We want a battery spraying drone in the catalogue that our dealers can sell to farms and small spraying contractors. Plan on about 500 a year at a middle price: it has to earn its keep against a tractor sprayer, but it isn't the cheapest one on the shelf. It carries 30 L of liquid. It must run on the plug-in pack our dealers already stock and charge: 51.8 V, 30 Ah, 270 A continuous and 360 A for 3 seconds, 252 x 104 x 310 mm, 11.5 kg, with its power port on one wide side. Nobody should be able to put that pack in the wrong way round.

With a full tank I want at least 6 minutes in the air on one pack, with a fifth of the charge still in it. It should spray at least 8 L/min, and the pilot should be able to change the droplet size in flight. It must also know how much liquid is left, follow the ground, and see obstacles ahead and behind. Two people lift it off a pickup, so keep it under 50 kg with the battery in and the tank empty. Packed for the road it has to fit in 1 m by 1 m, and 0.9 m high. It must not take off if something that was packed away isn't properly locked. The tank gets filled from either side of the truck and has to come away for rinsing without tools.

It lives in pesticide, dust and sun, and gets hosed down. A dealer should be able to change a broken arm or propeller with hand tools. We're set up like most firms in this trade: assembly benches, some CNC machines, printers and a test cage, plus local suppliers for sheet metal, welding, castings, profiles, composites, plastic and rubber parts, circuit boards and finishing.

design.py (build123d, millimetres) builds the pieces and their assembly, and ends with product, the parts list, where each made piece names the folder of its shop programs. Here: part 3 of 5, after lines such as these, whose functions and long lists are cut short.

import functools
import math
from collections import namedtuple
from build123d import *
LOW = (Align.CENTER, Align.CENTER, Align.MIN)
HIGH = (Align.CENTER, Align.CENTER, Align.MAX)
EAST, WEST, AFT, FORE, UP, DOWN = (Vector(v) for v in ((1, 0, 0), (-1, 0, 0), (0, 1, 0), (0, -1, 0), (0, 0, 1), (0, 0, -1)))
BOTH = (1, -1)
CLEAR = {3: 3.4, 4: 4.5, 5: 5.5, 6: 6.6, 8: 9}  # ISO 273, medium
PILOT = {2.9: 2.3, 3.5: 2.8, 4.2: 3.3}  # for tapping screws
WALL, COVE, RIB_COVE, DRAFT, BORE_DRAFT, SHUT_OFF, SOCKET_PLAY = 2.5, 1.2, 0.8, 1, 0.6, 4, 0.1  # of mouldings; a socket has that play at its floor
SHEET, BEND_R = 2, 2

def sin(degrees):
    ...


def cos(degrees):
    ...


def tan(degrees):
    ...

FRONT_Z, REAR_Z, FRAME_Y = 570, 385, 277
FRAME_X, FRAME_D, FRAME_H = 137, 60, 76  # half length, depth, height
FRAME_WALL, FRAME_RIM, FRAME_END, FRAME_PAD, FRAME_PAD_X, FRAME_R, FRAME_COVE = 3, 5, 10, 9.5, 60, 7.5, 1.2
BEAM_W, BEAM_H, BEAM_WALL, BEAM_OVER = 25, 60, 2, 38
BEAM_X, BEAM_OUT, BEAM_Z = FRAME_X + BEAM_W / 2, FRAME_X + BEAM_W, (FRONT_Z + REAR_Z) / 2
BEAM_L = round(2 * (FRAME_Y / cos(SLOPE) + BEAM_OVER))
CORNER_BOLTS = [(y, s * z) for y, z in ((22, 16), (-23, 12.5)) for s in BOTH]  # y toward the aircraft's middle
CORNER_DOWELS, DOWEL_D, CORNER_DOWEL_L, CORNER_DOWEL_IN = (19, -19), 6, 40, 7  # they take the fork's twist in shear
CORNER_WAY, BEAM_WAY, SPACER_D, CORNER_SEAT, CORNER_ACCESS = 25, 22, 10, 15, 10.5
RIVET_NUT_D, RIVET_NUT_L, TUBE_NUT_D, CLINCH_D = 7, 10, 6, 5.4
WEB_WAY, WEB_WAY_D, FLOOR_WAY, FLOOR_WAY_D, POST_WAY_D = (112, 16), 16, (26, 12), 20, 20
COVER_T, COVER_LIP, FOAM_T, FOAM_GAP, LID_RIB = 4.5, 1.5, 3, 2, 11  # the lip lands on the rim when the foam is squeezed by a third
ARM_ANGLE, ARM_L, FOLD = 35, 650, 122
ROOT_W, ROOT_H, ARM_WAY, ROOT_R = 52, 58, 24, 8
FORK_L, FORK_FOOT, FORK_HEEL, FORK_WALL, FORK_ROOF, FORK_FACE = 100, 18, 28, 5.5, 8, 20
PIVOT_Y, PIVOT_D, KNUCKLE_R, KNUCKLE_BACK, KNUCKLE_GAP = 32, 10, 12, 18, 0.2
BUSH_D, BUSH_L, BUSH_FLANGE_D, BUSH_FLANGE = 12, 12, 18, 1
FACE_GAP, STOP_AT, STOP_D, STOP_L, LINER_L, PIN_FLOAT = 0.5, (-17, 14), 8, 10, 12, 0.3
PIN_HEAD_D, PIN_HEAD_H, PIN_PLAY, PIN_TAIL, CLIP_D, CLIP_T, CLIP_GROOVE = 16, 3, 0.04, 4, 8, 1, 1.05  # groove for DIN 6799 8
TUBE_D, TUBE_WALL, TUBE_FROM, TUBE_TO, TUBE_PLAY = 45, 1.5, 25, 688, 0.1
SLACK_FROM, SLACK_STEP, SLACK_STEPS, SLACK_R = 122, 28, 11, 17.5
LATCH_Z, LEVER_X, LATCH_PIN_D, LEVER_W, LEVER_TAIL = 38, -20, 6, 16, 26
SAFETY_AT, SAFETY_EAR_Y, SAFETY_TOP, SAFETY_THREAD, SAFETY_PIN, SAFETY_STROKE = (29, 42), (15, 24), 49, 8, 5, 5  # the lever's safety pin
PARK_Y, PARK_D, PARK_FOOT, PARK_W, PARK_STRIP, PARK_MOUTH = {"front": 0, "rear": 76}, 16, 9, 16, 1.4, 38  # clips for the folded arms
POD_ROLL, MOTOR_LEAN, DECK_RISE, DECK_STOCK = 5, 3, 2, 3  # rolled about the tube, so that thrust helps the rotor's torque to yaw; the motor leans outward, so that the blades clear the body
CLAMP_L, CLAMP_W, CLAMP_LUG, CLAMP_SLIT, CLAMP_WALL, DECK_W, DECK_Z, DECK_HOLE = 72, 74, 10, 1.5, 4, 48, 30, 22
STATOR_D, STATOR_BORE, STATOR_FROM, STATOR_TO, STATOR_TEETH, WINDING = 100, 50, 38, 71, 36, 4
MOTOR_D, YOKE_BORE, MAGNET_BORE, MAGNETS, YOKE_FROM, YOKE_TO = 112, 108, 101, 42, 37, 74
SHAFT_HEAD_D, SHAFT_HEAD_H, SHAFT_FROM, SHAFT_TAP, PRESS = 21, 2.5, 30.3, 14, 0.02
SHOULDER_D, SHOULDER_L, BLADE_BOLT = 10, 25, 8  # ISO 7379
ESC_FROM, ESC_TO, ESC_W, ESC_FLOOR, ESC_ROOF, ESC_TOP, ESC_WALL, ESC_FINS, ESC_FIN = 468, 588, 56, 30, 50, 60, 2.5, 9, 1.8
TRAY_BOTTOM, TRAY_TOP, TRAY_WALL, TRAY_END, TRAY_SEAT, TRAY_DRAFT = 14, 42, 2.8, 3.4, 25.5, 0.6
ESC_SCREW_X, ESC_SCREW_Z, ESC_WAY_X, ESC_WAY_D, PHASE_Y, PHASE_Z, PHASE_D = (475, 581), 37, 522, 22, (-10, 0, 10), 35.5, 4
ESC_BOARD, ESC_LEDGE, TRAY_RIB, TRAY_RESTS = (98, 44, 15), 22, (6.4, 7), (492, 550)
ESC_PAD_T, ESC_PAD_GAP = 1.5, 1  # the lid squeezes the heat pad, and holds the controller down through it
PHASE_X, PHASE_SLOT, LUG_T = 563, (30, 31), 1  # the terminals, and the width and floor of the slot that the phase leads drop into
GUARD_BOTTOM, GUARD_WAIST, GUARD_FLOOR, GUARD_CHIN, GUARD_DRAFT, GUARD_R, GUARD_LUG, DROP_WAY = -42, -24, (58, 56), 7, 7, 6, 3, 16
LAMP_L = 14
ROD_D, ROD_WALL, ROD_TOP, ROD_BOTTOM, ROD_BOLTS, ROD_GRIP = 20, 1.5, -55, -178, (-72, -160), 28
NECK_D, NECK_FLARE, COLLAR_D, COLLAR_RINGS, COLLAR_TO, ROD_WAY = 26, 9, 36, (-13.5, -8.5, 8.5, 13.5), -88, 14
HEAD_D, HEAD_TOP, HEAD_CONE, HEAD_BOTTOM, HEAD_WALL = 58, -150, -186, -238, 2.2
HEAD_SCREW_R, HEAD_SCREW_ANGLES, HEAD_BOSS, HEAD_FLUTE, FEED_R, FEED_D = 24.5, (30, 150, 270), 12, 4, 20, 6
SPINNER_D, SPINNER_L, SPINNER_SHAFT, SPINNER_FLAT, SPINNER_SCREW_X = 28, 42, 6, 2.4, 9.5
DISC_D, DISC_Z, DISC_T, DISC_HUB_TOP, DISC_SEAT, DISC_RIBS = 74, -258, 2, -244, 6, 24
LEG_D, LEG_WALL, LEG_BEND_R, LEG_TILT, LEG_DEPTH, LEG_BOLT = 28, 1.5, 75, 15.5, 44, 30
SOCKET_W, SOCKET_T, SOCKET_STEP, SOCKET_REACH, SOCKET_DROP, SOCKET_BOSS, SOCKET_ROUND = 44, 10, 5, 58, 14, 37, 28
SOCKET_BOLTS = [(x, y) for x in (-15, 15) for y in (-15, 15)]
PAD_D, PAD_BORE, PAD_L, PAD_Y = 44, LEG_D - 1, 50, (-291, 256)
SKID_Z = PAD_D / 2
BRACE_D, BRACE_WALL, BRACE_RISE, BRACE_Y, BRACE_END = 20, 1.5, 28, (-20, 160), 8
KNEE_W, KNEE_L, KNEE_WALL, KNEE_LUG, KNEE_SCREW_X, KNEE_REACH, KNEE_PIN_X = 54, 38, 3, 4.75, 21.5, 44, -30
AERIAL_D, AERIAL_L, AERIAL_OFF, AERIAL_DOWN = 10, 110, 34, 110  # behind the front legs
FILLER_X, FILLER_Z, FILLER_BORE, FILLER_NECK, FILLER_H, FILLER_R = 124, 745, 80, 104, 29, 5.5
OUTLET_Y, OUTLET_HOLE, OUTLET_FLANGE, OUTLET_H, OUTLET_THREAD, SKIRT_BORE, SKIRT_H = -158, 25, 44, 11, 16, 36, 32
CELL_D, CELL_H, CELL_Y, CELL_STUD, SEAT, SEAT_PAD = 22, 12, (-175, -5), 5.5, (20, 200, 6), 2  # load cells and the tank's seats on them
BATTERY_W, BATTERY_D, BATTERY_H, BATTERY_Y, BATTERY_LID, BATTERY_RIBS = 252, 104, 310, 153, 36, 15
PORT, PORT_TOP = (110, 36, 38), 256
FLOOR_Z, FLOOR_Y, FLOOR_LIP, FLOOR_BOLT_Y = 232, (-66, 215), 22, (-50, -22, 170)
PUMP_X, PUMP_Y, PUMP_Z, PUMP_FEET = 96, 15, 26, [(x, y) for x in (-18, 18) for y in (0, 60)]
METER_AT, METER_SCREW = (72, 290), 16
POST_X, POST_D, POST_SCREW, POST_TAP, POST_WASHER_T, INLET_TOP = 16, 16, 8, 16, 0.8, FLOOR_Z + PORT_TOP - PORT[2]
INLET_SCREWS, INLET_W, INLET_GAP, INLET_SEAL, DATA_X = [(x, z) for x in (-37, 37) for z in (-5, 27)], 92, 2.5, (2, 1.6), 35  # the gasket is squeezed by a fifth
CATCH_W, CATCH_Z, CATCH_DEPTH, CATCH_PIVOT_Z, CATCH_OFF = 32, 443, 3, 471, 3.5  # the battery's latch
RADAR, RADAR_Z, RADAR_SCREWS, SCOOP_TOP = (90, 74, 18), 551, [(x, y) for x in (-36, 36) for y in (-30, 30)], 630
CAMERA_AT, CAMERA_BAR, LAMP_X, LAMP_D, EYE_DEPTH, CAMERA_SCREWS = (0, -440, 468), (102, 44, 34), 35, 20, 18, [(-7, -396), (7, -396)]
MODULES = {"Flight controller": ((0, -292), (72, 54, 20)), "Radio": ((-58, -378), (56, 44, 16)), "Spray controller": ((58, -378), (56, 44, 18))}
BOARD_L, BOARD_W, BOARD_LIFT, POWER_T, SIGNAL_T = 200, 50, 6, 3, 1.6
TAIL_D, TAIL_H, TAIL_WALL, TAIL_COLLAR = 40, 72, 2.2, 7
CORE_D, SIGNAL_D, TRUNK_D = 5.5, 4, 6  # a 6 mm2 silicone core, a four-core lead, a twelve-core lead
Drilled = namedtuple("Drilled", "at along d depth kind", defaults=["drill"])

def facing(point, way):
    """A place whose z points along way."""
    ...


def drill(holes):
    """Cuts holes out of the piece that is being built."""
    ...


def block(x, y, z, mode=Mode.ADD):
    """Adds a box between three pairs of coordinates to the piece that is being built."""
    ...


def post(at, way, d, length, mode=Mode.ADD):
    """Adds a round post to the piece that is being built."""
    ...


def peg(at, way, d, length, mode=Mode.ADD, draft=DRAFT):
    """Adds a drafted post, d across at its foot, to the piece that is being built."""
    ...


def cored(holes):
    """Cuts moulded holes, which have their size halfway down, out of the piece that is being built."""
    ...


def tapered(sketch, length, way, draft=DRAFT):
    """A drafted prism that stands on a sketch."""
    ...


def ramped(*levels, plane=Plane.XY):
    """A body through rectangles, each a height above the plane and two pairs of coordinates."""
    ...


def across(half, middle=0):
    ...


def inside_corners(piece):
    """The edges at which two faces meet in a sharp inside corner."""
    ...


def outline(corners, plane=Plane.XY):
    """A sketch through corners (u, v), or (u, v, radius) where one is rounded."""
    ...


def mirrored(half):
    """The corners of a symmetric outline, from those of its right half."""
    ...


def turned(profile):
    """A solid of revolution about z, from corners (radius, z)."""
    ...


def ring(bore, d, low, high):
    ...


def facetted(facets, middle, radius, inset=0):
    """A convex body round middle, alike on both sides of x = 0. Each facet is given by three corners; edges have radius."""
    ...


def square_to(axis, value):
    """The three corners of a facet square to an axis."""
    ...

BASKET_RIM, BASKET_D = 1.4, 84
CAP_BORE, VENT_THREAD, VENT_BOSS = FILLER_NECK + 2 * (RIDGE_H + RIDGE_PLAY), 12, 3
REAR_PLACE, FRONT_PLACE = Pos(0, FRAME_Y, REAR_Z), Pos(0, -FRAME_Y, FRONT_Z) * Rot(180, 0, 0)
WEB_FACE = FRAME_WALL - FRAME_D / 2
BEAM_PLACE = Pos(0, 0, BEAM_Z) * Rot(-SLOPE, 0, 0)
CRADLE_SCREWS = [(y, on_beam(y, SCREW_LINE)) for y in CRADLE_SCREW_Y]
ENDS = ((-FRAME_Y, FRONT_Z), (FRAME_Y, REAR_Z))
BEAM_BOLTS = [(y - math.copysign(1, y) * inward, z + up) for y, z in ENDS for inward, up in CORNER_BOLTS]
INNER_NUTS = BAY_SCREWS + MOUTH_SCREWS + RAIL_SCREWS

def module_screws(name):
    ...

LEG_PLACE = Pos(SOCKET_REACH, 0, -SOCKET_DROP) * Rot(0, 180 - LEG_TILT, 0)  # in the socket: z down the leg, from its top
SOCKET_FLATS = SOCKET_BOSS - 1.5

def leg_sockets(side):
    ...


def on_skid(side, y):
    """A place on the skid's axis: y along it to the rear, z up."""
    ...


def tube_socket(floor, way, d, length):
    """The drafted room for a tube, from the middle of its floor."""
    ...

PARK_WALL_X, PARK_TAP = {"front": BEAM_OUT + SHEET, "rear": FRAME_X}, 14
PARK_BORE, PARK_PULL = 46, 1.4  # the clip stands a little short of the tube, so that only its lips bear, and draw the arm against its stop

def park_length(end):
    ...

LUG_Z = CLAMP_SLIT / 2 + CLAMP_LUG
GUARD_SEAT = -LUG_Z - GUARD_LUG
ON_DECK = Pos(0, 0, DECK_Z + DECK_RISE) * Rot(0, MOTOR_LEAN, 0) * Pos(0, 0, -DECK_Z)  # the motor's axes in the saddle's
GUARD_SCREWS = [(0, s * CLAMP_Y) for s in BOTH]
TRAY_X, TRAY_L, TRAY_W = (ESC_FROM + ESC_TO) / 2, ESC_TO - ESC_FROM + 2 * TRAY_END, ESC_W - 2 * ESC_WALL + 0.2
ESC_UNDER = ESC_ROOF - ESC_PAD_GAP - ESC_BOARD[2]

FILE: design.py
def guard_body(inset, chin):
    """A guard's outside, or its room; chin: how much further its outer end falls back."""
    wide, long, lean = CLAMP_W / 2 + 2, CLAMP_L / 2, (-LUG_Z - GUARD_WAIST) * tan(GUARD_DRAFT)
    facets = [square_to("z", 0), square_to("z", GUARD_BOTTOM)]
    facets += [[(wide - lean, 0, GUARD_WAIST), (wide - lean, 9, GUARD_WAIST), (x, 0, z)] for x, z in ((wide, -LUG_Z), (GUARD_FLOOR[1] / 2, GUARD_BOTTOM))]
    for s, back in ((1, 0), (-1, chin)):
        facets += [[(0, s * (long - lean), GUARD_WAIST), (9, s * (long - lean), GUARD_WAIST), (0, s * y, z)] for y, z in ((long, -LUG_Z), (GUARD_FLOOR[0] / 2 - back, GUARD_BOTTOM))]
    return Rot(0, 0, 90) * facetted(facets, (0, 0, GUARD_WAIST), GUARD_R, inset)


def guard_wells(grow):
    """Two flutes in its sides, which its screws lie in."""
    deep = GUARD_SEAT - GUARD_BOTTOM + 1
    with BuildSketch(Plane.XY.offset(GUARD_BOTTOM - 1)) as mouths:
        with Locations(*((x, y + math.copysign(6, y)) for x, y in GUARD_SCREWS)):
            SlotCenterToCenter(12, 8 + 2 * (grow + deep * tan(GUARD_DRAFT)), rotation=90)
    return [tapered(mouth, deep + 2 * grow, UP, GUARD_DRAFT) for mouth in mouths.sketch.faces()]


def clamp_room():
    return Solid.make_cylinder(TUBE_D / 2 + CLAMP_WALL + 0.3, 4 * CLAMP_L, Plane((-2 * CLAMP_L, 0, 0), z_dir=EAST))


def guard_cup(chin):
    with BuildPart() as cup:
        add(guard_body(0, chin))
        add([guard_body(WALL, chin) - guard_wells(2.2), *guard_wells(0)], mode=Mode.SUBTRACT)
        split(bisect_by=Plane.XY.offset(-LUG_Z), keep=Keep.BOTTOM)
        add(clamp_room(), mode=Mode.SUBTRACT)
        fillet(inside_corners(cup.part).filter_by(lambda e: abs((e @ 0.5).Z - GUARD_SEAT) > 0.01), COVE)
    return cup.part


def make_motor_guard():
    with BuildPart() as guard:
        add(guard_cup(GUARD_CHIN))
        drill([Drilled((x, y, -LUG_Z), DOWN, CLEAR[4], GUARD_LUG + 1) for x, y in GUARD_SCREWS])
    return guard.part


# ==== Spray rod
ROLLED = Rot(POD_ROLL, 0, 0)
ROD_LEDGE = Drilled((0, 0, ROD_TOP), UP, ROD_WAY, WALL + 1)


def rod_socket():
    return tube_socket((0, 0, ROD_TOP), DOWN, ROD_D, ROD_TOP - COLLAR_TO)


def make_rod_guard():
    """The rear motors' guard. It is rolled with the pod, and its ribbed collar holds the spray rod upright; turned round, it serves the other side."""
    neck, collar, bolt, throat = NECK_D / 2, COLLAR_D / 2, ROD_BOLTS[0], ROD_TOP + WALL
    rings = [(r, bolt + z + dz) for z in COLLAR_RINGS for r, dz in ((neck, -1.4), (collar, -1), (collar, 1), (neck, 1.4))]
    with BuildPart() as guard:
        add(turned([(0, COLLAR_TO), (neck, COLLAR_TO), *rings, (neck, throat - 0.5), (neck + NECK_FLARE, GUARD_BOTTOM + 6), (0, GUARD_BOTTOM + 6)]))
        split(bisect_by=Plane(ROLLED).offset(GUARD_BOTTOM + 1), keep=Keep.BOTTOM)
        add(ROLLED * guard_cup(0))
        fillet(inside_corners(guard.part).filter_by(GeomType.ELLIPSE).sort_by(SortBy.LENGTH)[-1], WALL)
        for s in BOTH:
            peg((0, 0, bolt), EAST * s, 10.5, ROD_GRIP / 2)
        funnel = turned([(0, throat), (neck - WALL, throat, 1.5), (neck - WALL + NECK_FLARE - 0.5, GUARD_BOTTOM + 6), (0, GUARD_BOTTOM + 6)])
        add([funnel.solid().split(Plane(ROLLED).offset(GUARD_BOTTOM + WALL), keep=Keep.BOTTOM), rod_socket()], mode=Mode.SUBTRACT)
        drill([ROD_LEDGE, Drilled((-collar, 0, bolt), EAST, CLEAR[4], COLLAR_D), *(Drilled((ROLLED * Pos(x, y, -LUG_Z - GUARD_LUG / 2)).position + UP * 2, DOWN, 4.8, GUARD_LUG + 2) for x, y in GUARD_SCREWS)])
    return guard.part


ROD_HOLES = [Drilled((-ROD_D / 2, 0, z), EAST, CLEAR[4], ROD_D + 1) for z in ROD_BOLTS]


def make_spray_rod():
    with BuildPart() as rod:
        add(ring(ROD_D - 2 * ROD_WALL, ROD_D, ROD_BOTTOM, ROD_TOP))
        drill(ROD_HOLES)
    return rod.part


HEAD_SCREWS = [(HEAD_SCREW_R * cos(a), HEAD_SCREW_R * sin(a)) for a in HEAD_SCREW_ANGLES]


HEAD_BOLT_HOLE = [Drilled((-ROD_GRIP / 2, 0, ROD_BOLTS[1]), EAST, CLEAR[4], ROD_GRIP + 2)]


def head_flutes(grow):
    """Three grooves down the housing's side, which end over the bosses of its screws."""
    deep = HEAD_TOP - HEAD_BOTTOM - (0 if grow else HEAD_BOSS)
    with BuildSketch(Plane.XY.offset(HEAD_TOP)) as mouths:
        with PolarLocations(HEAD_SCREW_R + 4, len(HEAD_SCREW_ANGLES), HEAD_SCREW_ANGLES[0]):
            SlotCenterToCenter(8, HEAD_FLUTE + 1 + 2 * grow)
    return [tapered(mouth, deep, DOWN, BORE_DRAFT) for mouth in mouths.sketch.faces()]


def head_room():
    r, neck, floor = HEAD_D / 2 - HEAD_WALL, NECK_D / 2, ROD_BOTTOM - HEAD_WALL
    return turned([(0, HEAD_BOTTOM), (r, HEAD_BOTTOM), (r - 1, HEAD_CONE - 0.7, 6), (neck, HEAD_CONE + 18, 1.2), (neck - 0.3, floor, 1), (0, floor)]) - head_flutes(2)


def head_moulding():
    r, neck, pad = HEAD_D / 2, NECK_D / 2, ROD_GRIP / 2
    with BuildPart() as housing:
        add(turned([(0, HEAD_TOP), (neck, HEAD_TOP, 1), (neck + 0.3, HEAD_CONE + 21, 4), (r - 1, HEAD_CONE, 8), (r, HEAD_BOTTOM), (0, HEAD_BOTTOM)]))
        add(ramped(*((ROD_BOLTS[1] + up, across(pad - up * tan(BORE_DRAFT)), across(5 - up * tan(DRAFT))) for up in (-8, 6))))
        add([head_room(), *head_flutes(0), tube_socket((0, 0, ROD_BOTTOM), UP, ROD_D, HEAD_TOP - ROD_BOTTOM)], mode=Mode.SUBTRACT)
        peg((0, FEED_R, HEAD_CONE - 2), UP, 8.5, 26, Mode.SUBTRACT, -DRAFT)
        drill([Drilled((0, 0, ROD_BOTTOM), DOWN, ROD_WAY, 3)])
        cored([Drilled((x, y, HEAD_BOTTOM), UP, PILOT[2.9], HEAD_BOSS - 2) for x, y in HEAD_SCREWS])
    return housing.part


def make_atomiser_housing():
    with BuildPart() as housing:
        add(head_moulding())
        drill(HEAD_BOLT_HOLE)
    return housing.part


def make_atomiser_plate():
    with BuildPart() as plate:
        Cylinder(HEAD_D / 2, SHEET, align=LOW)
        drill([Drilled((0, 0, 0), UP, SPINNER_SHAFT + 2, SHEET + 1), Drilled((0, FEED_R, 0), UP, CLEAR[FEED_D], SHEET + 1),
               *(Drilled((x, y, 0), UP, CLEAR[3], SHEET + 1) for x, y in HEAD_SCREWS + [(s * SPINNER_SCREW_X, 0) for s in BOTH])])
    return plate.part


def shaft_section(play=0):
    with BuildSketch() as section:
        Circle(SPINNER_SHAFT / 2 + play)
        with Locations((SPINNER_FLAT + play, 0)):
            Rectangle(SPINNER_SHAFT, SPINNER_SHAFT, align=(Align.MIN, Align.CENTER), mode=Mode.SUBTRACT)
    return section.sketch


SPINNER_END = DISC_Z + 3
DISC_HOLE = [Drilled((0, 0, DISC_Z), UP, CLEAR[3], 5)]


def disc_moulding():
    rim = DISC_D / 2
    with BuildPart() as disc:
        rib = ramped((DISC_Z, (rim - 13, rim - 1), across(0.75)), (DISC_Z + 6.7, (rim - 12.7, rim - 1.2), across(0.6)))
        add([Rot(0, 0, 360 * k / DISC_RIBS) * rib for k in range(DISC_RIBS)])
        add(turned([(0, DISC_Z + 1), (rim - 8, DISC_Z + 1), (rim, DISC_Z + 3.5), (rim, DISC_HUB_TOP), (0, DISC_HUB_TOP)]), mode=Mode.INTERSECT)
        add(turned([(0, DISC_Z), (rim - 8, DISC_Z), (rim, DISC_Z + 3), (rim, DISC_Z + 4.2), (rim - 8, DISC_Z + DISC_T), (5.9, DISC_Z + DISC_T, 1.2), (5.6, DISC_HUB_TOP), (0, DISC_HUB_TOP)]))
        extrude(Pos(0, 0, SPINNER_END) * shaft_section(-PRESS), DISC_SEAT, dir=UP, mode=Mode.SUBTRACT)
        loft([Pos(0, 0, z) * shaft_section(play) for z, play in ((SPINNER_END + DISC_SEAT, -PRESS), (DISC_HUB_TOP, 0.3))], ruled=True, mode=Mode.SUBTRACT)
    return disc.part


def make_atomiser_disc():
    """Pressed onto the shaft's flat, so that it runs true, and screwed to its end; ribs fling the liquid off the rim."""
    with BuildPart() as disc:
        add(disc_moulding())
        drill(DISC_HOLE)
    return disc.part


# ==== Standard parts
def screw(d, length, head, key):
    """head: the corners of its section; key: across the flats of its socket."""
    top = head[-1][1]
    with BuildPart() as piece:
        add(turned([(0, -length), (0.38 * d, -length), (d / 2, 0.12 * d - length), (d / 2, 0), *head, (0, top)]))
        with BuildSketch(Plane.XY.offset(top)):
            RegularPolygon(key / 2, 6, major_radius=False)
        extrude(amount=-0.55 * top, mode=Mode.SUBTRACT)
    return piece.part


@functools.cache
def cap_screw(d, length):
    """ISO 4762"""
    head, key = {3: (5.5, 2.5), 4: (7, 3), 5: (8.5, 4), 6: (10, 5), 8: (13, 6)}[d]
    return screw(d, length, [(head / 2, 0), (head / 2, 0.9 * d), (0.45 * head, d)], key)


@functools.cache
def button_screw(d, length):
    """ISO 7380"""
    head, key = {3: (5.7, 2), 4: (7.6, 2.5), 5: (9.5, 3), 6: (10.5, 4), 8: (14, 5)}[d]
    return screw(d, length, [(head / 2, 0), (head / 2, 0.08 * d), (0.42 * head, 0.3 * d), (0.62 * key, 0.55 * d)], key)


@functools.cache
def tapping_screw(d, length):
    """ISO 7049"""
    head, top = 1.9 * d, 0.83 * d
    with BuildPart() as piece:
        add(turned([(0, -length), (0.1 * d, -length), (d / 2, 0.8 * d - length), (d / 2, 0), (head / 2, 0), (head / 2, 0.58 * top), (0.33 * head, top), (0, top)]))
        with Locations((0, 0, top)):
            Box(d, d / 4, top, mode=Mode.SUBTRACT)
            Box(d / 4, d, top, mode=Mode.SUBTRACT)
    return piece.part


@functools.cache
def nut(d):
    """ISO 10511"""
    flats, high, collar = {3: (5.5, 2.4, 4), 4: (7, 3.2, 5), 5: (8, 4.7, 6.2), 6: (10, 5.2, 7), 8: (13, 6.8, 9.2)}[d]
    with BuildPart() as piece:
        with BuildSketch():
            RegularPolygon(flats / 2, 6, major_radius=False)
        extrude(amount=high)
        Cylinder(0.44 * flats, collar, align=LOW)
        Cylinder(d / 2, 2 * collar, mode=Mode.SUBTRACT)
    return piece.part


def make_shoulder_screw():
    """ISO 7379"""
    r, tip = (SHOULDER_D - 0.03) / 2, -SHOULDER_L - 13
    with BuildPart() as piece:
        add(turned([(0, tip), (BLADE_BOLT / 2 - 1, tip), (BLADE_BOLT / 2, tip + 1), (BLADE_BOLT / 2, -SHOULDER_L), (r, -SHOULDER_L), (r, 0), (8, 0), (8, 6.2), (7.2, 7), (0, 7)]))
        with BuildSketch(Plane.XY.offset(7)):
            RegularPolygon(2.5, 6, major_radius=False)
        extrude(amount=-4, mode=Mode.SUBTRACT)
    return piece.part


def make_stop_screw():
    """ISO 4026"""
    r = STOP_D / 2
    with BuildPart() as piece:
        add(turned([(0, -STOP_L), (r - 0.6, -STOP_L), (r, 0.6 - STOP_L), (r, 0), (0, 0)]))
        with BuildSketch():
            RegularPolygon(r / 2, 6, major_radius=False)
        extrude(amount=-r, mode=Mode.SUBTRACT)
    return piece.part


def make_clinch_nut():
    return turned([(2, -0.9), (CLINCH_D / 2, -0.9), (CLINCH_D / 2, 0), (3.95, 0), (3.95, 2), (2, 2)])


def dowel(length):
    r = DOWEL_D / 2
    return turned([(0, 0), (r - 0.6, 0), (r, 0.6), (r, length - 0.6), (r - 0.6, length), (0, length)])


def make_e_clip():
    with BuildPart() as clip:
        add(ring(CLIP_D, 16, 0, CLIP_T))
        extrude(outline([(0, -3.3), (9, -5), (9, 5), (0, 3.3)]), CLIP_T, mode=Mode.SUBTRACT)
    return clip.part


def make_pivot_bush():
    bore = PIVOT_D / 2
    return turned([(bore, BUSH_FLANGE), (BUSH_FLANGE_D / 2, BUSH_FLANGE), (BUSH_FLANGE_D / 2, 0), (BUSH_D / 2, 0), (BUSH_D / 2, BUSH_FLANGE - BUSH_L), (bore, BUSH_FLANGE - BUSH_L)])


def make_board_spacer():
    with BuildPart() as spacer:
        with BuildSketch():
            RegularPolygon(5.5 / 2, 6, major_radius=False)
        extrude(amount=BOARD_LIFT)
        post((0, 0, 0), DOWN, 3, FRAME_WALL)
        post((0, 0, BOARD_LIFT), DOWN, 3, 5, Mode.SUBTRACT)
    return spacer.part


def make_beam_plug():
    with BuildPart() as plug:
        Box(BEAM_W - 0.4, BEAM_H - 0.4, 2, align=LOW)
        Box(BEAM_W - 2 * BEAM_WALL + 0.08, BEAM_H - 2 * BEAM_WALL + 0.08, 6, align=HIGH)
        Box(BEAM_W - 4 * BEAM_WALL, BEAM_H - 4 * BEAM_WALL, 6, align=HIGH, mode=Mode.SUBTRACT)
    return plug.part


# ==== Bought units
def make_stator():
    """Laminations with 36 wound teeth."""
    with BuildPart() as stator:
        add(ring(STATOR_BORE, STATOR_D, STATOR_FROM, STATOR_TO))
        with Locations((0, 0, (STATOR_FROM + STATOR_TO) / 2)):
            with PolarLocations(41, STATOR_TEETH):
                Box(13, 5.6, STATOR_TO - STATOR_FROM + 2 * WINDING)
            with PolarLocations(STATOR_D / 2, STATOR_TEETH, 180 / STATOR_TEETH):
                Box(5, 1.6, STATOR_TO - STATOR_FROM, mode=Mode.SUBTRACT)
    return stator.part


def make_magnet_ring():
    """A steel yoke lined with 42 magnets."""
    with BuildPart() as rotor:
        add(ring(YOKE_BORE, MOTOR_D, YOKE_FROM, YOKE_TO))
        with Locations((0, 0, STATOR_FROM)):
            with PolarLocations(MAGNET_BORE / 2, MAGNETS):
                Box((YOKE_BORE - MAGNET_BORE) / 2 + 0.5, 6.4, STATOR_TO - STATOR_FROM, align=(Align.MIN, Align.CENTER, Align.MIN))
    return rotor.part


ESC_ENDS, LEDGE_Z = (TRAY_X - ESC_BOARD[0] / 2, TRAY_X + ESC_BOARD[0] / 2), PHASE_Z - PHASE_D / 2 - 0.8


def make_esc_board():
    """A potted bridge under its heat spreader, with three screw terminals on a ledge; in the arm's axes."""
    (near, far), half, low = ESC_ENDS, ESC_BOARD[1] / 2, TRAY_SEAT + 0.5
    with BuildPart() as module:
        block((near, far - ESC_LEDGE), (-half, half), (ESC_UNDER, ESC_ROOF - ESC_PAD_GAP))
        block((far - ESC_LEDGE - 10, far - ESC_LEDGE), (-15, 15), (low, ESC_UNDER))
        block((far - ESC_LEDGE, far), (-15, 15), (low, LEDGE_Z))
        drill([Drilled((PHASE_X, y, LEDGE_Z), DOWN, 4, 6) for y in PHASE_Y])
    return module.part


LUG_L = 16


def make_phase_lug():
    with BuildPart() as lug:
        with BuildSketch():
            Circle(4)
            Rectangle(LUG_L / 2, 4, align=(Align.MIN, Align.CENTER))
            Circle(2.15, mode=Mode.SUBTRACT)
        extrude(amount=LUG_T)
        post((LUG_L, 0, PHASE_Z - LEDGE_Z), WEST, 2 * (PHASE_Z - LEDGE_Z) - 0.1, LUG_L - 6)
    return lug.part


SAFETY_NECK = SAFETY_EAR_Y[1] - LEVER_W / 2 - 1


def make_safety_body():
    """z out of the ear's face."""
    with BuildPart() as body:
        with BuildSketch():
            RegularPolygon(5, 6, major_radius=False)
        extrude(amount=6)
        post((0, 0, 0), DOWN, SAFETY_THREAD, SAFETY_NECK)
        drill([Drilled((0, 0, -SAFETY_NECK), UP, SAFETY_PIN + 0.06, SAFETY_NECK + 3), Drilled((0, 0, 0), UP, 3.1, 7)])
    return body.part


def make_safety_pin():
    r, tip = SAFETY_PIN / 2, -SAFETY_NECK - SAFETY_STROKE
    return turned([(0, tip), (r - 1, tip), (r, tip + 1), (r, 3 - SAFETY_STROKE), (1.5, 3 - SAFETY_STROKE), (1.5, 6), (5, 6), (5, 12, 2), (8, 15), (8, 19, 2), (0, 19)])


def make_park_clip():
    """Bent from one strip; z from its foot to its mouth, y along the tube."""
    r, middle, foot, mouth = PARK_BORE / 2, PARK_FOOT + PARK_BORE / 2, PARK_D / 2, PARK_MOUTH / 2
    throat = middle + math.sqrt(r**2 - mouth**2)
    with BuildPart() as clip:
        with BuildSketch(Plane.XZ):
            for grow, mode in ((PARK_STRIP, Mode.ADD), (0, Mode.SUBTRACT)):
                with Locations((0, middle)):
                    Circle(r + grow, mode=mode)
                add(outline(mirrored([(foot + grow, PARK_STRIP - grow), (foot + grow, middle)])), mode=mode)
                add(outline(mirrored([(mouth + grow, throat), (mouth + grow + 6, throat + 12)])), mode=mode)
        extrude(amount=PARK_W / 2, both=True)
        drill([Drilled((0, 0, 0), UP, CLEAR[6], 2 * PARK_STRIP)])
    return clip.part


def make_aerial():
    r = AERIAL_D / 2 + 0.02
    return turned([(0, -AERIAL_L), (r - 1.5, -AERIAL_L, 2), (r, -30), (r, 0, 1), (0, 0)])


def make_arm_lamp():
    r = TUBE_D / 2
    return turned([(0, -10), (r - TUBE_WALL - 0.1, -10), (r - TUBE_WALL - 0.1, 0), (r + 1, 0), (r + 1, LAMP_L - 7, 3), (r - 5, LAMP_L, 6), (0, LAMP_L)])


def make_spinner_case():
    with BuildPart() as case:
        add(turned([(0, SPINNER_L), (SPINNER_D / 2, SPINNER_L, 2), (SPINNER_D / 2, 0), (SPINNER_SHAFT / 2 + 0.03, 0), (SPINNER_SHAFT / 2 + 0.03, SPINNER_L - 4), (0, SPINNER_L - 4)]))
        drill([Drilled((s * SPINNER_SCREW_X, 0, 0), UP, 3, 6) for s in BOTH])
    return case.part


SPINNER_Z = HEAD_BOTTOM


def make_spinner_shaft():
    end = SPINNER_END - SPINNER_Z
    with BuildPart() as shaft:
        extrude(Pos(0, 0, end) * shaft_section(), DISC_HUB_TOP - SPINNER_END, dir=UP)
        post((0, 0, DISC_HUB_TOP - SPINNER_Z), UP, SPINNER_SHAFT, SPINNER_L - 4.05 + SPINNER_Z - DISC_HUB_TOP)
        drill([Drilled((0, 0, end), UP, 3, 7)])
    return shaft.part


FEED_L, FEED_STUB = 30, 7

def make_feed_valve():
    """Opens at 0.5 bar, so that the tank doesn't drain through the idle pumps."""
    r = FEED_D / 2
    return turned([(1.5, -FEED_STUB), (r, -FEED_STUB), (r, 0), (r + 2, 0), (r + 2, FEED_L - 12), (r, FEED_L - 12), (r, FEED_L - 5), (r + 0.5, FEED_L - 5), (r - 0.5, FEED_L), (1.5, FEED_L)])


def make_feed_nut():
    """ISO 4035"""
    with BuildPart() as piece:
        with BuildSketch():
            RegularPolygon(5, 6, major_radius=False)
            Circle(FEED_D / 2, mode=Mode.SUBTRACT)
        extrude(amount=3)
    return piece.part


SUCTION_D, SUCTION_BARB, HOSE_D, HOSE_BARB, HOSE_OFF, HOSE_CLIP_X = 14, 10.5, 8, 6.5, 28.5, (200, 410)  # hoses 14 x 10 and 8 x 6


def tube_clip(tube, held, off):
    """Grips a tube, and holds something of another diameter beside it."""
    with BuildPart() as clip:
        with BuildSketch():
            Rectangle(off, 4, align=(Align.MIN, Align.CENTER))
            for at, d, mode in ((0, tube + 3, Mode.ADD), (off, held + 3.8, Mode.ADD), (0, tube, Mode.SUBTRACT), (off, held, Mode.SUBTRACT)):
                with Locations((at, 0)):
                    Circle(d / 2, mode=mode)
        extrude(amount=5, both=True)
    return clip.part


def make_load_cell():
    return turned([(0, -10), (2.5, -10), (2.5, 0), (CELL_D / 2, 0), (CELL_D / 2, CELL_H - 3), (6, CELL_H - 2), (6, CELL_H), (2.5, CELL_H), (2.5, CELL_H + CELL_STUD), (0, CELL_H + CELL_STUD)])


INLET_BLADE, INLET_BLADE_Y, DATA_PIN = (20, 3, 18), BATTERY_D / 2 + 16, (3, 12)
CATCH_AT = (0, BATTERY_D / 2 + PORT[1], CATCH_PIVOT_Z - FLOOR_Z)  # in the battery's axes, on the port's back
CATCH_OPEN = round(math.degrees(math.atan(CATCH_OFF / (PORT_TOP - CATCH_AT[2]))), 1)


def make_battery():
    """A ribbed case with a lid, a strap handle and the power port at +y."""
    lid, (port_w, port_d, port_h) = BATTERY_H - BATTERY_LID, PORT
    with BuildPart() as battery:
        with BuildSketch():
            RectangleRounded(BATTERY_W, BATTERY_D, 6)
        extrude(amount=BATTERY_H)
        chamfer(battery.faces().sort_by(Axis.Z)[-1].edges(), 4)
        with Locations((0, 0, (lid + 12) / 2)):
            with GridLocations(14.5, BATTERY_D, BATTERY_RIBS, 2):
                Box(5, 6, lid - 20, mode=Mode.SUBTRACT)
        with Locations((0, 0, lid)):
            Box(BATTERY_W + 1, BATTERY_D + 1, 1.5, mode=Mode.SUBTRACT)
            Box(BATTERY_W - 4, BATTERY_D - 4, 2)
        block((-port_w / 2, port_w / 2), (BATTERY_D / 2 - 4, BATTERY_D / 2 + port_d), (PORT_TOP - port_h, PORT_TOP))
        block((-CATCH_W / 2 - 6, CATCH_W / 2 + 6), (CATCH_AT[1], CATCH_AT[1] + 7), (CATCH_AT[2] - 7, CATCH_AT[2] + 7))
        block((-CATCH_W / 2 - 0.2, CATCH_W / 2 + 0.2), (CATCH_AT[1], CATCH_AT[1] + 7), (CATCH_AT[2] - 7, CATCH_AT[2] + 7), Mode.SUBTRACT)
        with Locations(facing(CATCH_AT, EAST)):
            Cylinder(5.2, CATCH_W + 0.4, mode=Mode.SUBTRACT)
            Cylinder(2.05, CATCH_W + 10, mode=Mode.SUBTRACT)
        drill([Drilled((s * DATA_X, INLET_BLADE_Y, PORT_TOP - port_h), UP, *DATA_PIN) for s in BOTH])
        with Locations(*((s * POST_X, INLET_BLADE_Y, PORT_TOP - port_h) for s in BOTH)):
            Box(*INLET_BLADE, align=LOW, mode=Mode.SUBTRACT)
            Wedge(INLET_BLADE[0] + 4, 3, INLET_BLADE[1] + 4, 2, 2, INLET_BLADE[0] + 2, INLET_BLADE[1] + 2, rotation=(90, 0, 0), align=(Align.CENTER, Align.MIN, Align.CENTER), mode=Mode.SUBTRACT)
        extrude(outline(mirrored([(74, BATTERY_H - 1), (56, BATTERY_H + 22, 24)]), Plane.XZ), 12, both=True)
        extrude(outline(mirrored([(60, BATTERY_H), (50, BATTERY_H + 17, 20)]), Plane.XZ), 13, both=True, mode=Mode.SUBTRACT)
        post((-40, 32, BATTERY_H), UP, 14, 1.5)  # button
        with Locations((10, 32, BATTERY_H)):
            with GridLocations(12, 0, 4, 1):
                Cylinder(2.5, 2)  # charge lamps
    return battery.part


def make_battery_latch():
    """About its pivot. Pressed at the top, it takes its hook from under the inlet's ledge; a pull on the battery doesn't open it."""
    hook, back = CATCH_Z - CATCH_PIVOT_Z - 0.3, CATCH_OFF + 5
    with BuildPart() as latch:
        extrude(outline([(CATCH_OFF, 25, 1), (back + 2, 25, 2), (back, 8), (back, hook - 12, 2), (back - 3, hook - 12), (0, hook - 1.5), (0, hook), (CATCH_OFF, hook),
                         (CATCH_OFF, -18), (0, -17), (0, -14), (CATCH_OFF, -12)], Plane.YZ), CATCH_W / 2, both=True)
        with Locations(facing((0, 0, 0), EAST)):
            Cylinder(5, CATCH_W)
            Cylinder(2, CATCH_W + 9.6)
    return latch.part


INLET_FACE, INLET_Y, INLET_FOOT = INLET_TOP - REAR_Z - INLET_GAP, BATTERY_Y + INLET_BLADE_Y - FRAME_Y, -17


def make_inlet_contact():
    """In the rear frame's axes: a pointed blade that stands up into the battery, and a post that reaches the power board."""
    width, thick, high = INLET_BLADE
    with BuildPart() as contact:
        block((-width / 2, width / 2), (INLET_Y - thick / 2, INLET_Y + thick / 2), (-POST_D / 2 - 2, INLET_FACE + INLET_GAP + high - 0.5))
        chamfer(contact.faces().sort_by(Axis.Z)[-1].edges(), 1.2)
        post((0, INLET_Y, 0), AFT, POST_D, WEB_FACE + BOARD_LIFT - INLET_Y)
        drill([Drilled((0, WEB_FACE + BOARD_LIFT, 0), FORE, POST_SCREW, POST_TAP)])
    return contact.part


def make_inlet_pin():
    """One of the two that carry the battery's CAN bus."""
    r, top = DATA_PIN[0] / 2, INLET_GAP + DATA_PIN[1] - 0.5
    return turned([(0, -10), (r, -10), (r, top - 1.5), (r - 1, top), (0, top)])


def inlet_seal():
    """The gasket's outline, on the web."""
    return outline(mirrored([(INLET_W / 2 - 1.5, INLET_FOOT + 1.5, 3), (INLET_W / 2 - 1.5, FRAME_H / 2 - 2, 3)]))


def make_inlet_gasket():
    with BuildPart() as gasket:
        extrude(inlet_seal(), INLET_SEAL[0])
        drill([*(Drilled((s * POST_X, 0, 0), UP, POST_WAY_D, 3) for s in BOTH), *(Drilled((x, z, 0), UP, CLEAR[5], 3) for x, z in INLET_SCREWS)])
    return gasket.part


def make_battery_inlet():
    """Two collars insulate the posts in the web; the ledge at its back takes the battery's latch."""
    web, near, ledge = -FRAME_D / 2, BATTERY_Y + BATTERY_D / 2 - FRAME_Y, CATCH_Z - REAR_Z
    edge = BATTERY_Y + CATCH_AT[1] + CATCH_DEPTH - FRAME_Y
    with BuildPart() as inlet:
        extrude(outline([(web, INLET_FOOT), (web, INLET_FACE), (near + 6, INLET_FACE), (near + 3, INLET_FACE - 6), (near + 3, 22), (near + 10, INLET_FOOT)], Plane.YZ), INLET_W / 2, both=True)
        extrude(Plane.XZ.offset(-web) * inlet_seal(), INLET_SEAL[1], mode=Mode.SUBTRACT)
        extrude(outline([(web, INLET_FACE), (edge - 2, INLET_FACE), (edge, INLET_FACE - 3), (edge, ledge), (edge - CATCH_DEPTH - 2, ledge), (edge - CATCH_DEPTH - 2, ledge - 16), (web, ledge - 16)], Plane.YZ),
                CATCH_W / 2 + 2, both=True, mode=Mode.SUBTRACT)
        for s in BOTH:
            post((s * POST_X, web - INLET_SEAL[1], 0), AFT, POST_WAY_D - 0.1, INLET_SEAL[1] + FRAME_WALL + BOARD_LIFT - 1)
        add([Pos(s * POST_X, 0, 0) * make_inlet_contact() for s in BOTH], mode=Mode.SUBTRACT)
        drill([*(Drilled((s * POST_X, WEB_FACE + BOARD_LIFT, 0), FORE, POST_SCREW, POST_TAP) for s in BOTH), *(Drilled((x, web, z), FORE, 5, 12) for x, z in INLET_SCREWS),
               *(Drilled((s * DATA_X, INLET_Y, INLET_FACE), DOWN, DATA_PIN[0], 10) for s in BOTH)])
    return inlet.part


PUMP_END, PORT_THREAD, PORT_DEPTH, BARB_L = 101, 12, 9, 18


def make_pump_case():
    with BuildPart() as case:
        with BuildSketch(Plane.XZ.offset(22)):
            with Locations((0, PUMP_Z)):
                RectangleRounded(2 * PUMP_Z, 2 * PUMP_Z, 6)
        extrude(amount=-46)
        post((0, 22, PUMP_Z), AFT, 46, PUMP_END - 22)
        block((-24, 24), (0, 68), (0, 9))
        drill([*(Drilled((x, y, 0), UP, 4, 8) for x, y in PUMP_FEET), Drilled((0, PUMP_END, PUMP_Z), FORE, 10.1, PUMP_END - 10),
               *(Drilled((s * PUMP_Z, 0, PUMP_Z), WEST * s, PORT_THREAD, PORT_DEPTH + 3) for s in BOTH)])
    return case.part


def barb(d, length):
    """A hose tail of that diameter along z, with its bore."""
    r = d / 2
    return turned([(r - 1.2, 0), (r - 0.2, 0), (r - 0.2, length - 5), (r + 0.2, length - 5), (r - 0.7, length), (r - 1.2, length)])


def pump_barb(d):
    with BuildPart() as fitting:
        with BuildSketch():
            RegularPolygon(8, 6, major_radius=False)
        extrude(amount=4)
        post((0, 0, 0), DOWN, PORT_THREAD, PORT_DEPTH)
        drill([Drilled((0, 0, 4), DOWN, d - 2.4, PORT_DEPTH + 5)])
        add(Pos(0, 0, 4) * barb(d, BARB_L - 4))
    return fitting.part


def make_pump_shaft():
    with BuildPart() as shaft:
        post((0, PUMP_END - 0.5, PUMP_Z), FORE, 10, PUMP_END - 10.55)
        block((-0.7, 0.7), (PUMP_END - 2.5, PUMP_END), (PUMP_Z - 6, PUMP_Z + 6), Mode.SUBTRACT)
    return shaft.part


MANIFOLD_TOP, MANIFOLD_LOW, MANIFOLD_TAIL, PLUG_D = -8, -42, (8, 36, -33), 14  # from the outlet valve's seat
PLUG_SEAL_Z, PLUG_SEAL_D, PLUG_CORD, PLUG_GLAND = -13, 11.2, 1.8, 2.4  # O-ring 11.2 x 1.8, ISO 3601, squeezed by a fifth


def make_manifold():
    """Pushed up onto the valve by hand, where its latch holds it; it hangs on its two hoses when the tank is out."""
    x, reach, z = MANIFOLD_TAIL
    with BuildPart() as manifold:
        post((0, 0, MANIFOLD_TOP), DOWN, 26, MANIFOLD_TOP - MANIFOLD_LOW)
        block((-15, 15), (0, reach - BARB_L), (MANIFOLD_LOW, 2 * z - MANIFOLD_LOW))
        block((-7, 7), (-19, 0), (z + 1, z + 9))  # the latch's button
        drill([Drilled((0, 0, MANIFOLD_TOP), DOWN, PLUG_D + 0.1, MANIFOLD_TOP - z + 5), *(Drilled((s * x, 0, z), AFT, SUCTION_BARB - 2.4, reach) for s in BOTH)])
        add(turned([(0, MANIFOLD_TOP), (PLUG_D / 2 + 0.6, MANIFOLD_TOP), (PLUG_D / 2, MANIFOLD_TOP - 1.6), (0, MANIFOLD_TOP - 1.6)]), mode=Mode.SUBTRACT)  # leads the O-ring in
        add([facing((s * x, reach - BARB_L, z), AFT) * barb(SUCTION_BARB, BARB_L) for s in BOTH])
    return manifold.part


def make_outlet_valve():
    """A strainer, a thread and a nose that shuts when the coupling is taken off."""
    with BuildPart() as valve:
        add(turned([(0, 34), (6.4, 34), (6.4, 12), (OUTLET_THREAD / 2, 12), (OUTLET_THREAD / 2, 0), (PLUG_D / 2, 0), (PLUG_D / 2, -16), (PLUG_D / 2 - 1.5, -18), (4, -18), (4, 32), (0, 32)]))
        with BuildSketch():
            RegularPolygon(12, 6, major_radius=False)
            Circle(4, mode=Mode.SUBTRACT)
        extrude(amount=-5)
        add(ring(PLUG_SEAL_D, PLUG_D + 1, PLUG_SEAL_Z - PLUG_GLAND / 2, PLUG_SEAL_Z + PLUG_GLAND / 2), mode=Mode.SUBTRACT)
        drill([Drilled((-7, 0, z), EAST, 4, 14) for z in (17, 23, 29)])
    return valve.part


METER_L, METER_PORT, METER_AXIS = 42, 35, 15


def make_flow_meter():
    """z out of its seat, y with the flow."""
    with BuildPart() as meter:
        with BuildSketch():
            RectangleRounded(28, METER_L, 6)
        extrude(amount=26)
        drill([Drilled((0, -METER_L / 2, METER_AXIS), AFT, HOSE_BARB - 2.4, METER_L + 1), *(Drilled((0, s * METER_SCREW, 0), UP, 3, 7) for s in BOTH)])
        add([facing((0, s * METER_L / 2, METER_AXIS), AFT * s) * barb(HOSE_BARB, METER_PORT - METER_L / 2) for s in BOTH])
    return meter.part


def make_radar():
    with BuildPart() as radar:
        with BuildSketch():
            RectangleRounded(*RADAR[:2], 4)
        extrude(amount=RADAR[2])
        chamfer(radar.faces().sort_by(Axis.Z)[-1].edges(), 1.5)
        drill([Drilled((x, y, 0), UP, CLEAR[3], RADAR[2] + 1) for x, y in RADAR_SCREWS])
    return radar.part


def make_cable_bush(d, length):
    """For a hole of that diameter; its ribs stand a little proud, its nose is slimmer."""
    r = d / 2 + 0.04
    return turned([(r - 1.2, -length), (r - 0.4, -length), (r, 0.6 - length), (r, 0), (r + 1.2, 0), (r + 1.2, 1.2), (r - 1.2, 1.2, 0.8)])


# Sealing grommets: the hole, the length, and where each lead passes with its diameter
GROMMET_SQUEEZE = 0.4  # a side: a fifth of the rubber between the outer leads and the hole
GROMMETS = {
    "Corner grommet": (CORNER_WAY, FRAME_END, {"trunk": (-7.8, 0, TRUNK_D), "arm signal": (0, 0, SIGNAL_D), "atomiser": (7.8, 0, SIGNAL_D),
                                               **{(end, pole): (u, pole * 6.8, CORE_D) for end, u in (("front", -3.9), ("rear", 3.9)) for pole in BOTH}}),
    "Trunk grommet": (CORNER_WAY, FRAME_END, {"trunk": (0, 0, TRUNK_D), "arm signal": (7.5, 0, SIGNAL_D)}),
    "Floor grommet": (FLOOR_WAY_D, FRAME_RIM, {"pump": (5.2, 0, 5), "flow meter": (0, 0, 3), "bus": (-4.8, 0, SIGNAL_D)}),
    "Web grommet": (WEB_WAY_D, FRAME_WALL + 1, {0: (-3, 0, 3), 1: (3, 0, 3)}),
    "Tail grommet": (WEB_WAY_D, TAIL_COLLAR - 3, {"rear radar": (0, 0, SIGNAL_D)}),
    "Lid grommet": (CORNER_WAY, LID_RIB - FOAM_GAP, {"Flight controller": (0, 7, 6), "Radio": (-7, 2.5, 4), "Spray controller": (7, 2.5, 5), "front radar": (-6, -4, 4), "camera": (0, -8.5, 3),
                                                     ("lamp", 1): (5.5, -4.5, 2.5), ("lamp", -1): (0, -2, 2.5)}),
}


def make_grommet(name):
    """Split, so that it closes round leads whose plugs and lugs are already through the hole."""
    d, length, leads = GROMMETS[name]
    tip, r, flange = d / 2 - 0.4, d / 2 + GROMMET_SQUEEZE, d / 2 + 1.6
    with BuildPart() as grommet:
        add(turned([(0, -length), (tip, -length), (r, r - tip - length), (r, 0), (flange, 0), (flange, 1.5), (0, 1.5)]))
        drill([Drilled((u, v, 1.5), DOWN, size, length + 2) for u, v, size in leads.values()])
    return grommet.part


def make_way_liner():
    """Keeps the cables off the mouths of the hinge when the arm is folded."""
    r = ARM_WAY / 2 + 0.04
    return turned([(r - 1.6, -LINER_L), (r - 0.4, -LINER_L), (r, 0.6 - LINER_L), (r, 0), (r - 1.6, 0, 1.2)])


def make_eye(lens):
    """A lamp or the camera: a barrel with a lens of that diameter."""
    return turned([(0, -EYE_DEPTH), (LAMP_D / 2, -EYE_DEPTH), (LAMP_D / 2, 0), (lens / 2, 0), (lens / 2 - 2, 2), (0, 2)])


def make_module(name):
    """A sealed case with screw holes in its underside."""
    (cx, cy), (length, width, height) = MODULES[name]
    with BuildPart() as case:
        with BuildSketch():
            RectangleRounded(length, width, 4)
        extrude(amount=height)
        chamfer(case.faces().sort_by(Axis.Z)[-1].edges(), 2)
        with Locations((0, 0, height)):
            with GridLocations(6, 0, 5, 1):
                Box(2.5, width - 14, 3, mode=Mode.SUBTRACT)
        drill([Drilled((x - cx, y - cy, 0), UP, 3, 7) for x, y in module_screws(name)])
    return case.part


def make_vent():
    with BuildPart() as vent:
        with BuildSketch():
            RegularPolygon(8.5, 6, major_radius=False)
        extrude(amount=3)
        post((0, 0, 0), DOWN, VENT_THREAD, 6)
        post((0, 0, 3), UP, 15, 2)
        post((0, 0, 2), DOWN, 6, 9, Mode.SUBTRACT)
    return vent.part


def make_basket():
    r = FILLER_BORE / 2 - 0.5
    return turned([(0, -58), (r - 8, -58), (r, 0), (BASKET_D / 2, 0), (BASKET_D / 2, BASKET_RIM), (r - 1, BASKET_RIM), (r - 9, -57), (0, -57)])


# ==== Sockets on the two boards, in their own x and y
POWER_PLUGS = {
    **{f"{what} {side}": (s * x, y) for side, s in (("right", 1), ("left", -1)) for what, x, y in (
        ("trunk", 46, 0), ("pump", 46, -19), ("flow meter", 34, -19), ("bus", 22, -19), ("atomiser", 46, 19), ("arm signal", 33, 19))},  # bus: the battery on the right, the ground radar on the left
    "rear radar": (0, 19),
}
TERMINALS, TERMINAL_H = {"front": (75, 8), "rear": (60, 17.5)}, 10  # M5, for the arms' ring lugs: plus at -y, minus at +y
SIGNAL_PLUGS = {
    **{f"{what} {side}": (s * x, y) for side, s in (("right", 1), ("left", -1)) for what, x, y in (("trunk", 72, 0), ("arm signal", 76, 19), ("load cells", 76, -19))},
    "Flight controller": (0, 19), "Radio": (-52, 19), "Spray controller": (52, 19), "front radar": (-14, -19), "camera": (14, -19), "lamps": (52, -19),
}

# ==== Putting it together
PLACES, BODIES, JOINS, JOINTS, STOPS, SPRINGS, BENDS, DRIVES, CABLES = {}, {"frame": []}, [], [], [], [], [], [], []
ORIGIN = Location()
ON_WEB = Pos(0, WEB_FACE, 0) * Rot(-90, 0, 0)
ON_RIM = Rot(-90, 0, 0)
ON_BOARD = ON_WEB * Pos(0, 0, BOARD_LIFT)


def point(place, *at):
    return [round(v, 3) for v in (place * Pos(*at)).position]


def heading(place, way):
    return [round(v, 5) for v in (place * Pos(way)).position - place.position]


class Stage:
    """Steps of assembly, given in the axes of place; what is put belongs to body."""

    def __init__(self, body="frame", place=ORIGIN):
        self.body, self.place, self.steps = body, place, []

    def put(self, piece, *spots, way=None, travel=40, body=None, join=None, **words):
        """Each copy comes from way, or else along its own z. join: (copy, kind)."""
        names, steps = [], {}
        for spot in spots or (ORIGIN,):
            PLACES.setdefault(piece, []).append(self.place * spot)
            names.append(f"{piece}-{len(PLACES[piece])}")
            BODIES.setdefault(body or self.body, []).append(names[-1])
            source = heading(self.place, way) if way else heading(self.place * spot, UP)
            steps.setdefault(tuple(source), {"put": [], "from": source, "travel": travel, **words})["put"].append(names[-1])
            if join:
                JOINS.append([names[-1], *join])
        self.steps += steps.values()
        return names[0] if len(names) == 1 else names

    def as_one(self):
        """The last two steps put the parts of one bought unit."""
        last = self.steps.pop()
        self.steps[-1]["put"] += last["put"]

    def take(self, name, group, way, travel, **words):
        self.steps += [{"group": name, "steps": group.steps}, {"put": [f"@{name}"], "from": heading(self.place, way), "travel": travel, **words}]

    def bolt(self, screw_name, nut_name, *spots, grip):
        self.put(screw_name, *spots, travel=grip + 15)
        self.put(nut_name, *(spot * Pos(0, 0, -grip) * Rot(180, 0, 0) for spot in spots), travel=15)


def hinge(name, on, moves, place, at, axis, **words):
    JOINTS.append({"name": name, "type": "hinge", "on": on, "moves": moves, "at": point(place, *at), "axis": heading(place, axis), **words})


def slide(name, on, moves, place, travel, **words):
    """Along the z of place."""
    JOINTS.append({"name": name, "type": "slide", "on": on, "moves": moves, "at": point(place, 0, 0, 0), "axis": heading(place, UP), "range": [0, travel], **words})


def cable(d, *corners, finish="black rubber"):
    """Runs through corners (body, point), which it rounds at a little over three diameters."""
    spots = [Vector(p) for _, p in corners]
    ways = [(b - a).normalized() for a, b in zip(spots, spots[1:])]
    through = [(corners[0][0], spots[0], ways[0])]
    for (body, _), spot, before, after in zip(corners[1:], spots[1:], ways, ways[1:]):
        back = 3.1 * d * tan(before.get_angle(after) / 2)
        through += [(body, spot - before * back, before), (body, spot + after * back, after)] if back > 0.5 else [(body, spot, after)]
    through.append((corners[-1][0], spots[-1], ways[-1]))
    CABLES.append({"d": d, "finish": finish, "through": [[body, [round(v, 2) for v in p], [round(v, 4) for v in way]] for body, p, way in through]})


def fixed(*points):
    return [("frame", p) for p in points]


def slack(phase):
    """Corners of a loose helix in the arm tube, which gives up the 70 mm that folding takes."""
    return [(SLACK_FROM + SLACK_STEP * k, SLACK_R * cos(phase + 90 * k), SLACK_R * sin(phase + 90 * k)) for k in range(SLACK_STEPS + 1)]


def plugged(end, plug, rise=20):
    """The last two corners of a cable that ends in a socket of the front or rear board."""
    place, plugs, top = (FRONT_PLACE, SIGNAL_PLUGS, SIGNAL_T) if end == "front" else (REAR_PLACE, POWER_PLUGS, POWER_T)
    return fixed(*(point(place * ON_BOARD, *plugs[plug], top + z) for z in (rise, 0)))


class Corner:
    """One of the four arms. hand: 1 where the pivot lies at its +y, and the rotor turns anticlockwise."""

    def __init__(self, end, side, spin, blades=(0, 0)):
        self.end, self.side, self.spin, self.blades = end, side, spin, blades
        self.name = f"{end} {side}"
        self.sx, self.sy = 1 if side == "right" else -1, 1 if end == "rear" else -1
        self.hand, self.z = -self.sx * self.sy, REAR_Z if end == "rear" else FRONT_Z
        self.kind = "A" if self.hand > 0 else "B"
        way = Vector(self.sx * cos(ARM_ANGLE), self.sy * sin(ARM_ANGLE))
        self.place = Plane(Vector(self.sx * BEAM_OUT, self.sy * FRAME_Y, self.z) + way * FORK_L, x_dir=way, z_dir=UP).location
        self.tube = self.place * Rot(self.hand * POD_ROLL, 0, 0)
        self.pod, self.rod = self.tube * Pos(ARM_L, 0, 0), self.place * Pos(ARM_L, 0, 0)
        self.motor = self.pod * ON_DECK
        self.arm, self.rotor = f"{self.name} arm", f"{self.name} rotor"

    def along(self, body, *points):
        """Corners of a cable in the arm's axes, y toward the pivot."""
        return [(body, point(self.place, x, self.hand * y, z)) for x, y, z in points]

    def rolled(self, *points):
        """The same in the axes of the tube, which is rolled with its pod."""
        return [(self.arm, point(self.tube, x, self.hand * y, z)) for x, y, z in points]


CORNERS = [Corner("front", "right", 171), Corner("front", "left", 39, (90, -90)), Corner("rear", "right", 180), Corner("rear", "left", 180)]
SIDES = (("right", 1), ("left", -1))


def build_frame(line):
    frames = {}
    for name, place in (("Front frame", FRONT_PLACE), ("End frame", REAR_PLACE)):
        frames[name] = group = Stage(place=place)
        tray = group.put(name, way=UP)
        group.put("Corner dowel", *(facing((s * (FRAME_X - CORNER_DOWEL_IN), 0, z), EAST * s) for s in BOTH for z in CORNER_DOWELS), travel=20, join=(tray, "press"))
    line.steps += frames["Front frame"].steps
    for side, s in SIDES:
        group = Stage()
        tube = group.put(f"Beam {side}", Pos(s * BEAM_X, 0, 0) * BEAM_PLACE, way=UP)
        group.put("Rivet nut", *(facing((s * BEAM_OUT, y, z), EAST * s) for y, z in CRADLE_SCREWS), *(facing((s * FRAME_X, y, z), WEST * s) for y, z in INNER_NUTS), join=(tube, "crimp"))
        group.put("Corner spacer", *(facing((s * (BEAM_OUT - BEAM_WALL), y, z), WEST * s) for y, z in BEAM_BOLTS), join=(tube, "glue"))
        group.put("Beam bush", *(facing((s * (BEAM_OUT - BEAM_WALL), y, z), WEST * s) for y, z in ENDS), join=(tube, "press"))
        group.put("Beam plug", *(Pos(s * BEAM_X, 0, 0) * BEAM_PLACE * Pos(0, k * BEAM_L / 2, 0) * Rot(-90 * k, 0, 0) for k in BOTH), join=(tube, "press"))
        line.take(f"{side} beam", group, EAST * s, 60)
        for c in (c for c in CORNERS if c.side == side):
            if c.name == "rear right":
                line.take("rear frame", frames["End frame"], WEST, 50)
            group = Stage(place=c.place)
            c.fork = group.put(f"Fork {c.kind}")
            group.put("Way liner", facing((-FACE_GAP, 0, 0), EAST), join=(c.fork, "press"))
            c.stop = group.put("Stop screw", facing((0, c.hand * STOP_AT[0], STOP_AT[1]), EAST), join=(c.fork, "glue"))
            line.take(f"{c.name} fork", group, EAST * s, 60)
            line.put("Corner bolt", *(facing((s * (BEAM_OUT + CORNER_SEAT), c.sy * (FRAME_Y - y), c.z + z), EAST * s) for y, z in CORNER_BOLTS), travel=150)


def aerial_place(side):
    """On the front leg: z up it, x to the rear."""
    leg = Plane(leg_sockets(side)[0] * LEG_PLACE).offset(AERIAL_DOWN)
    return Plane(leg.origin, x_dir=AFT - leg.z_dir * leg.z_dir.Y, z_dir=-leg.z_dir).location


def build_gear(line):
    for side, s in SIDES:
        group = Stage()
        tube = group.put(f"Leg hoop {side}", way=UP)
        for y in PAD_Y:
            group.put("Skid pad", on_skid(s, y) * Rot(90, 0, 0), join=(tube, "press"), along=tube)
        clip = group.put("Aerial clip", aerial_place(s), travel=AERIAL_DOWN + 10, join=(tube, "clamp"))
        group.put("Aerial", aerial_place(s) * Pos(AERIAL_OFF, 0, 12), travel=AERIAL_L, join=(clip, "press"))
        for place in leg_sockets(s):
            group.put("Leg socket", place, way=-Plane(place * LEG_PLACE).z_dir, travel=60)
            group.bolt("Leg bolt", "Lock nut M5", place * LEG_PLACE * facing((0, SOCKET_FLATS / 2, LEG_BOLT), AFT), grip=SOCKET_FLATS)
        line.take(f"{side} legs", group, DOWN, 60)
        line.put("Socket screw", *(place * facing((x, y, -SOCKET_T), DOWN) for place in leg_sockets(s) for x, y in SOCKET_BOLTS), travel=25)
    for name, y in zip(("Front brace", "Rear brace"), BRACE_Y):
        group = Stage()
        group.put(name, Pos(0, y, SKID_Z + BRACE_RISE))
        knees = [group.put(f"Brace knee {side}", Pos(on_skid(s, y).position), way=EAST * s, travel=70) for side, s in SIDES]
        group.put("Brace screw", *(Pos(s * (on_skid(1, y).position.X + KNEE_PIN_X), y, SKID_Z + BRACE_RISE + BRACE_D / 2 + 5) for s in BOTH))
        line.take(name.lower(), group, UP, 25)
        for knee, (side, s) in zip(knees, SIDES):
            line.put("Knee cap", on_skid(s, y), way=DOWN, join=(f"Leg hoop {side}-1", "clamp"))
            line.put("Knee screw", *(on_skid(s, y) * facing((k * KNEE_SCREW_X, 0, -KNEE_LUG), DOWN) for k in BOTH))


def build_park(stage, end, side):
    c, length = next(c for c in CORNERS if c.name == f"{end} {side}"), park_length(end)
    foot = Plane((c.sx * PARK_WALL_X[end], PARK_Y[end], c.z), x_dir=UP, z_dir=EAST * c.sx).location
    stage.put(f"{end.capitalize()} post", foot)
    stage.put("Park screw", foot * facing((0, 0, -SHEET), DOWN))
    c.clip = stage.put("Park clip", foot * Pos(0, 0, length))
    stage.put("Park screw", foot * Pos(0, 0, length + PARK_STRIP), travel=60)
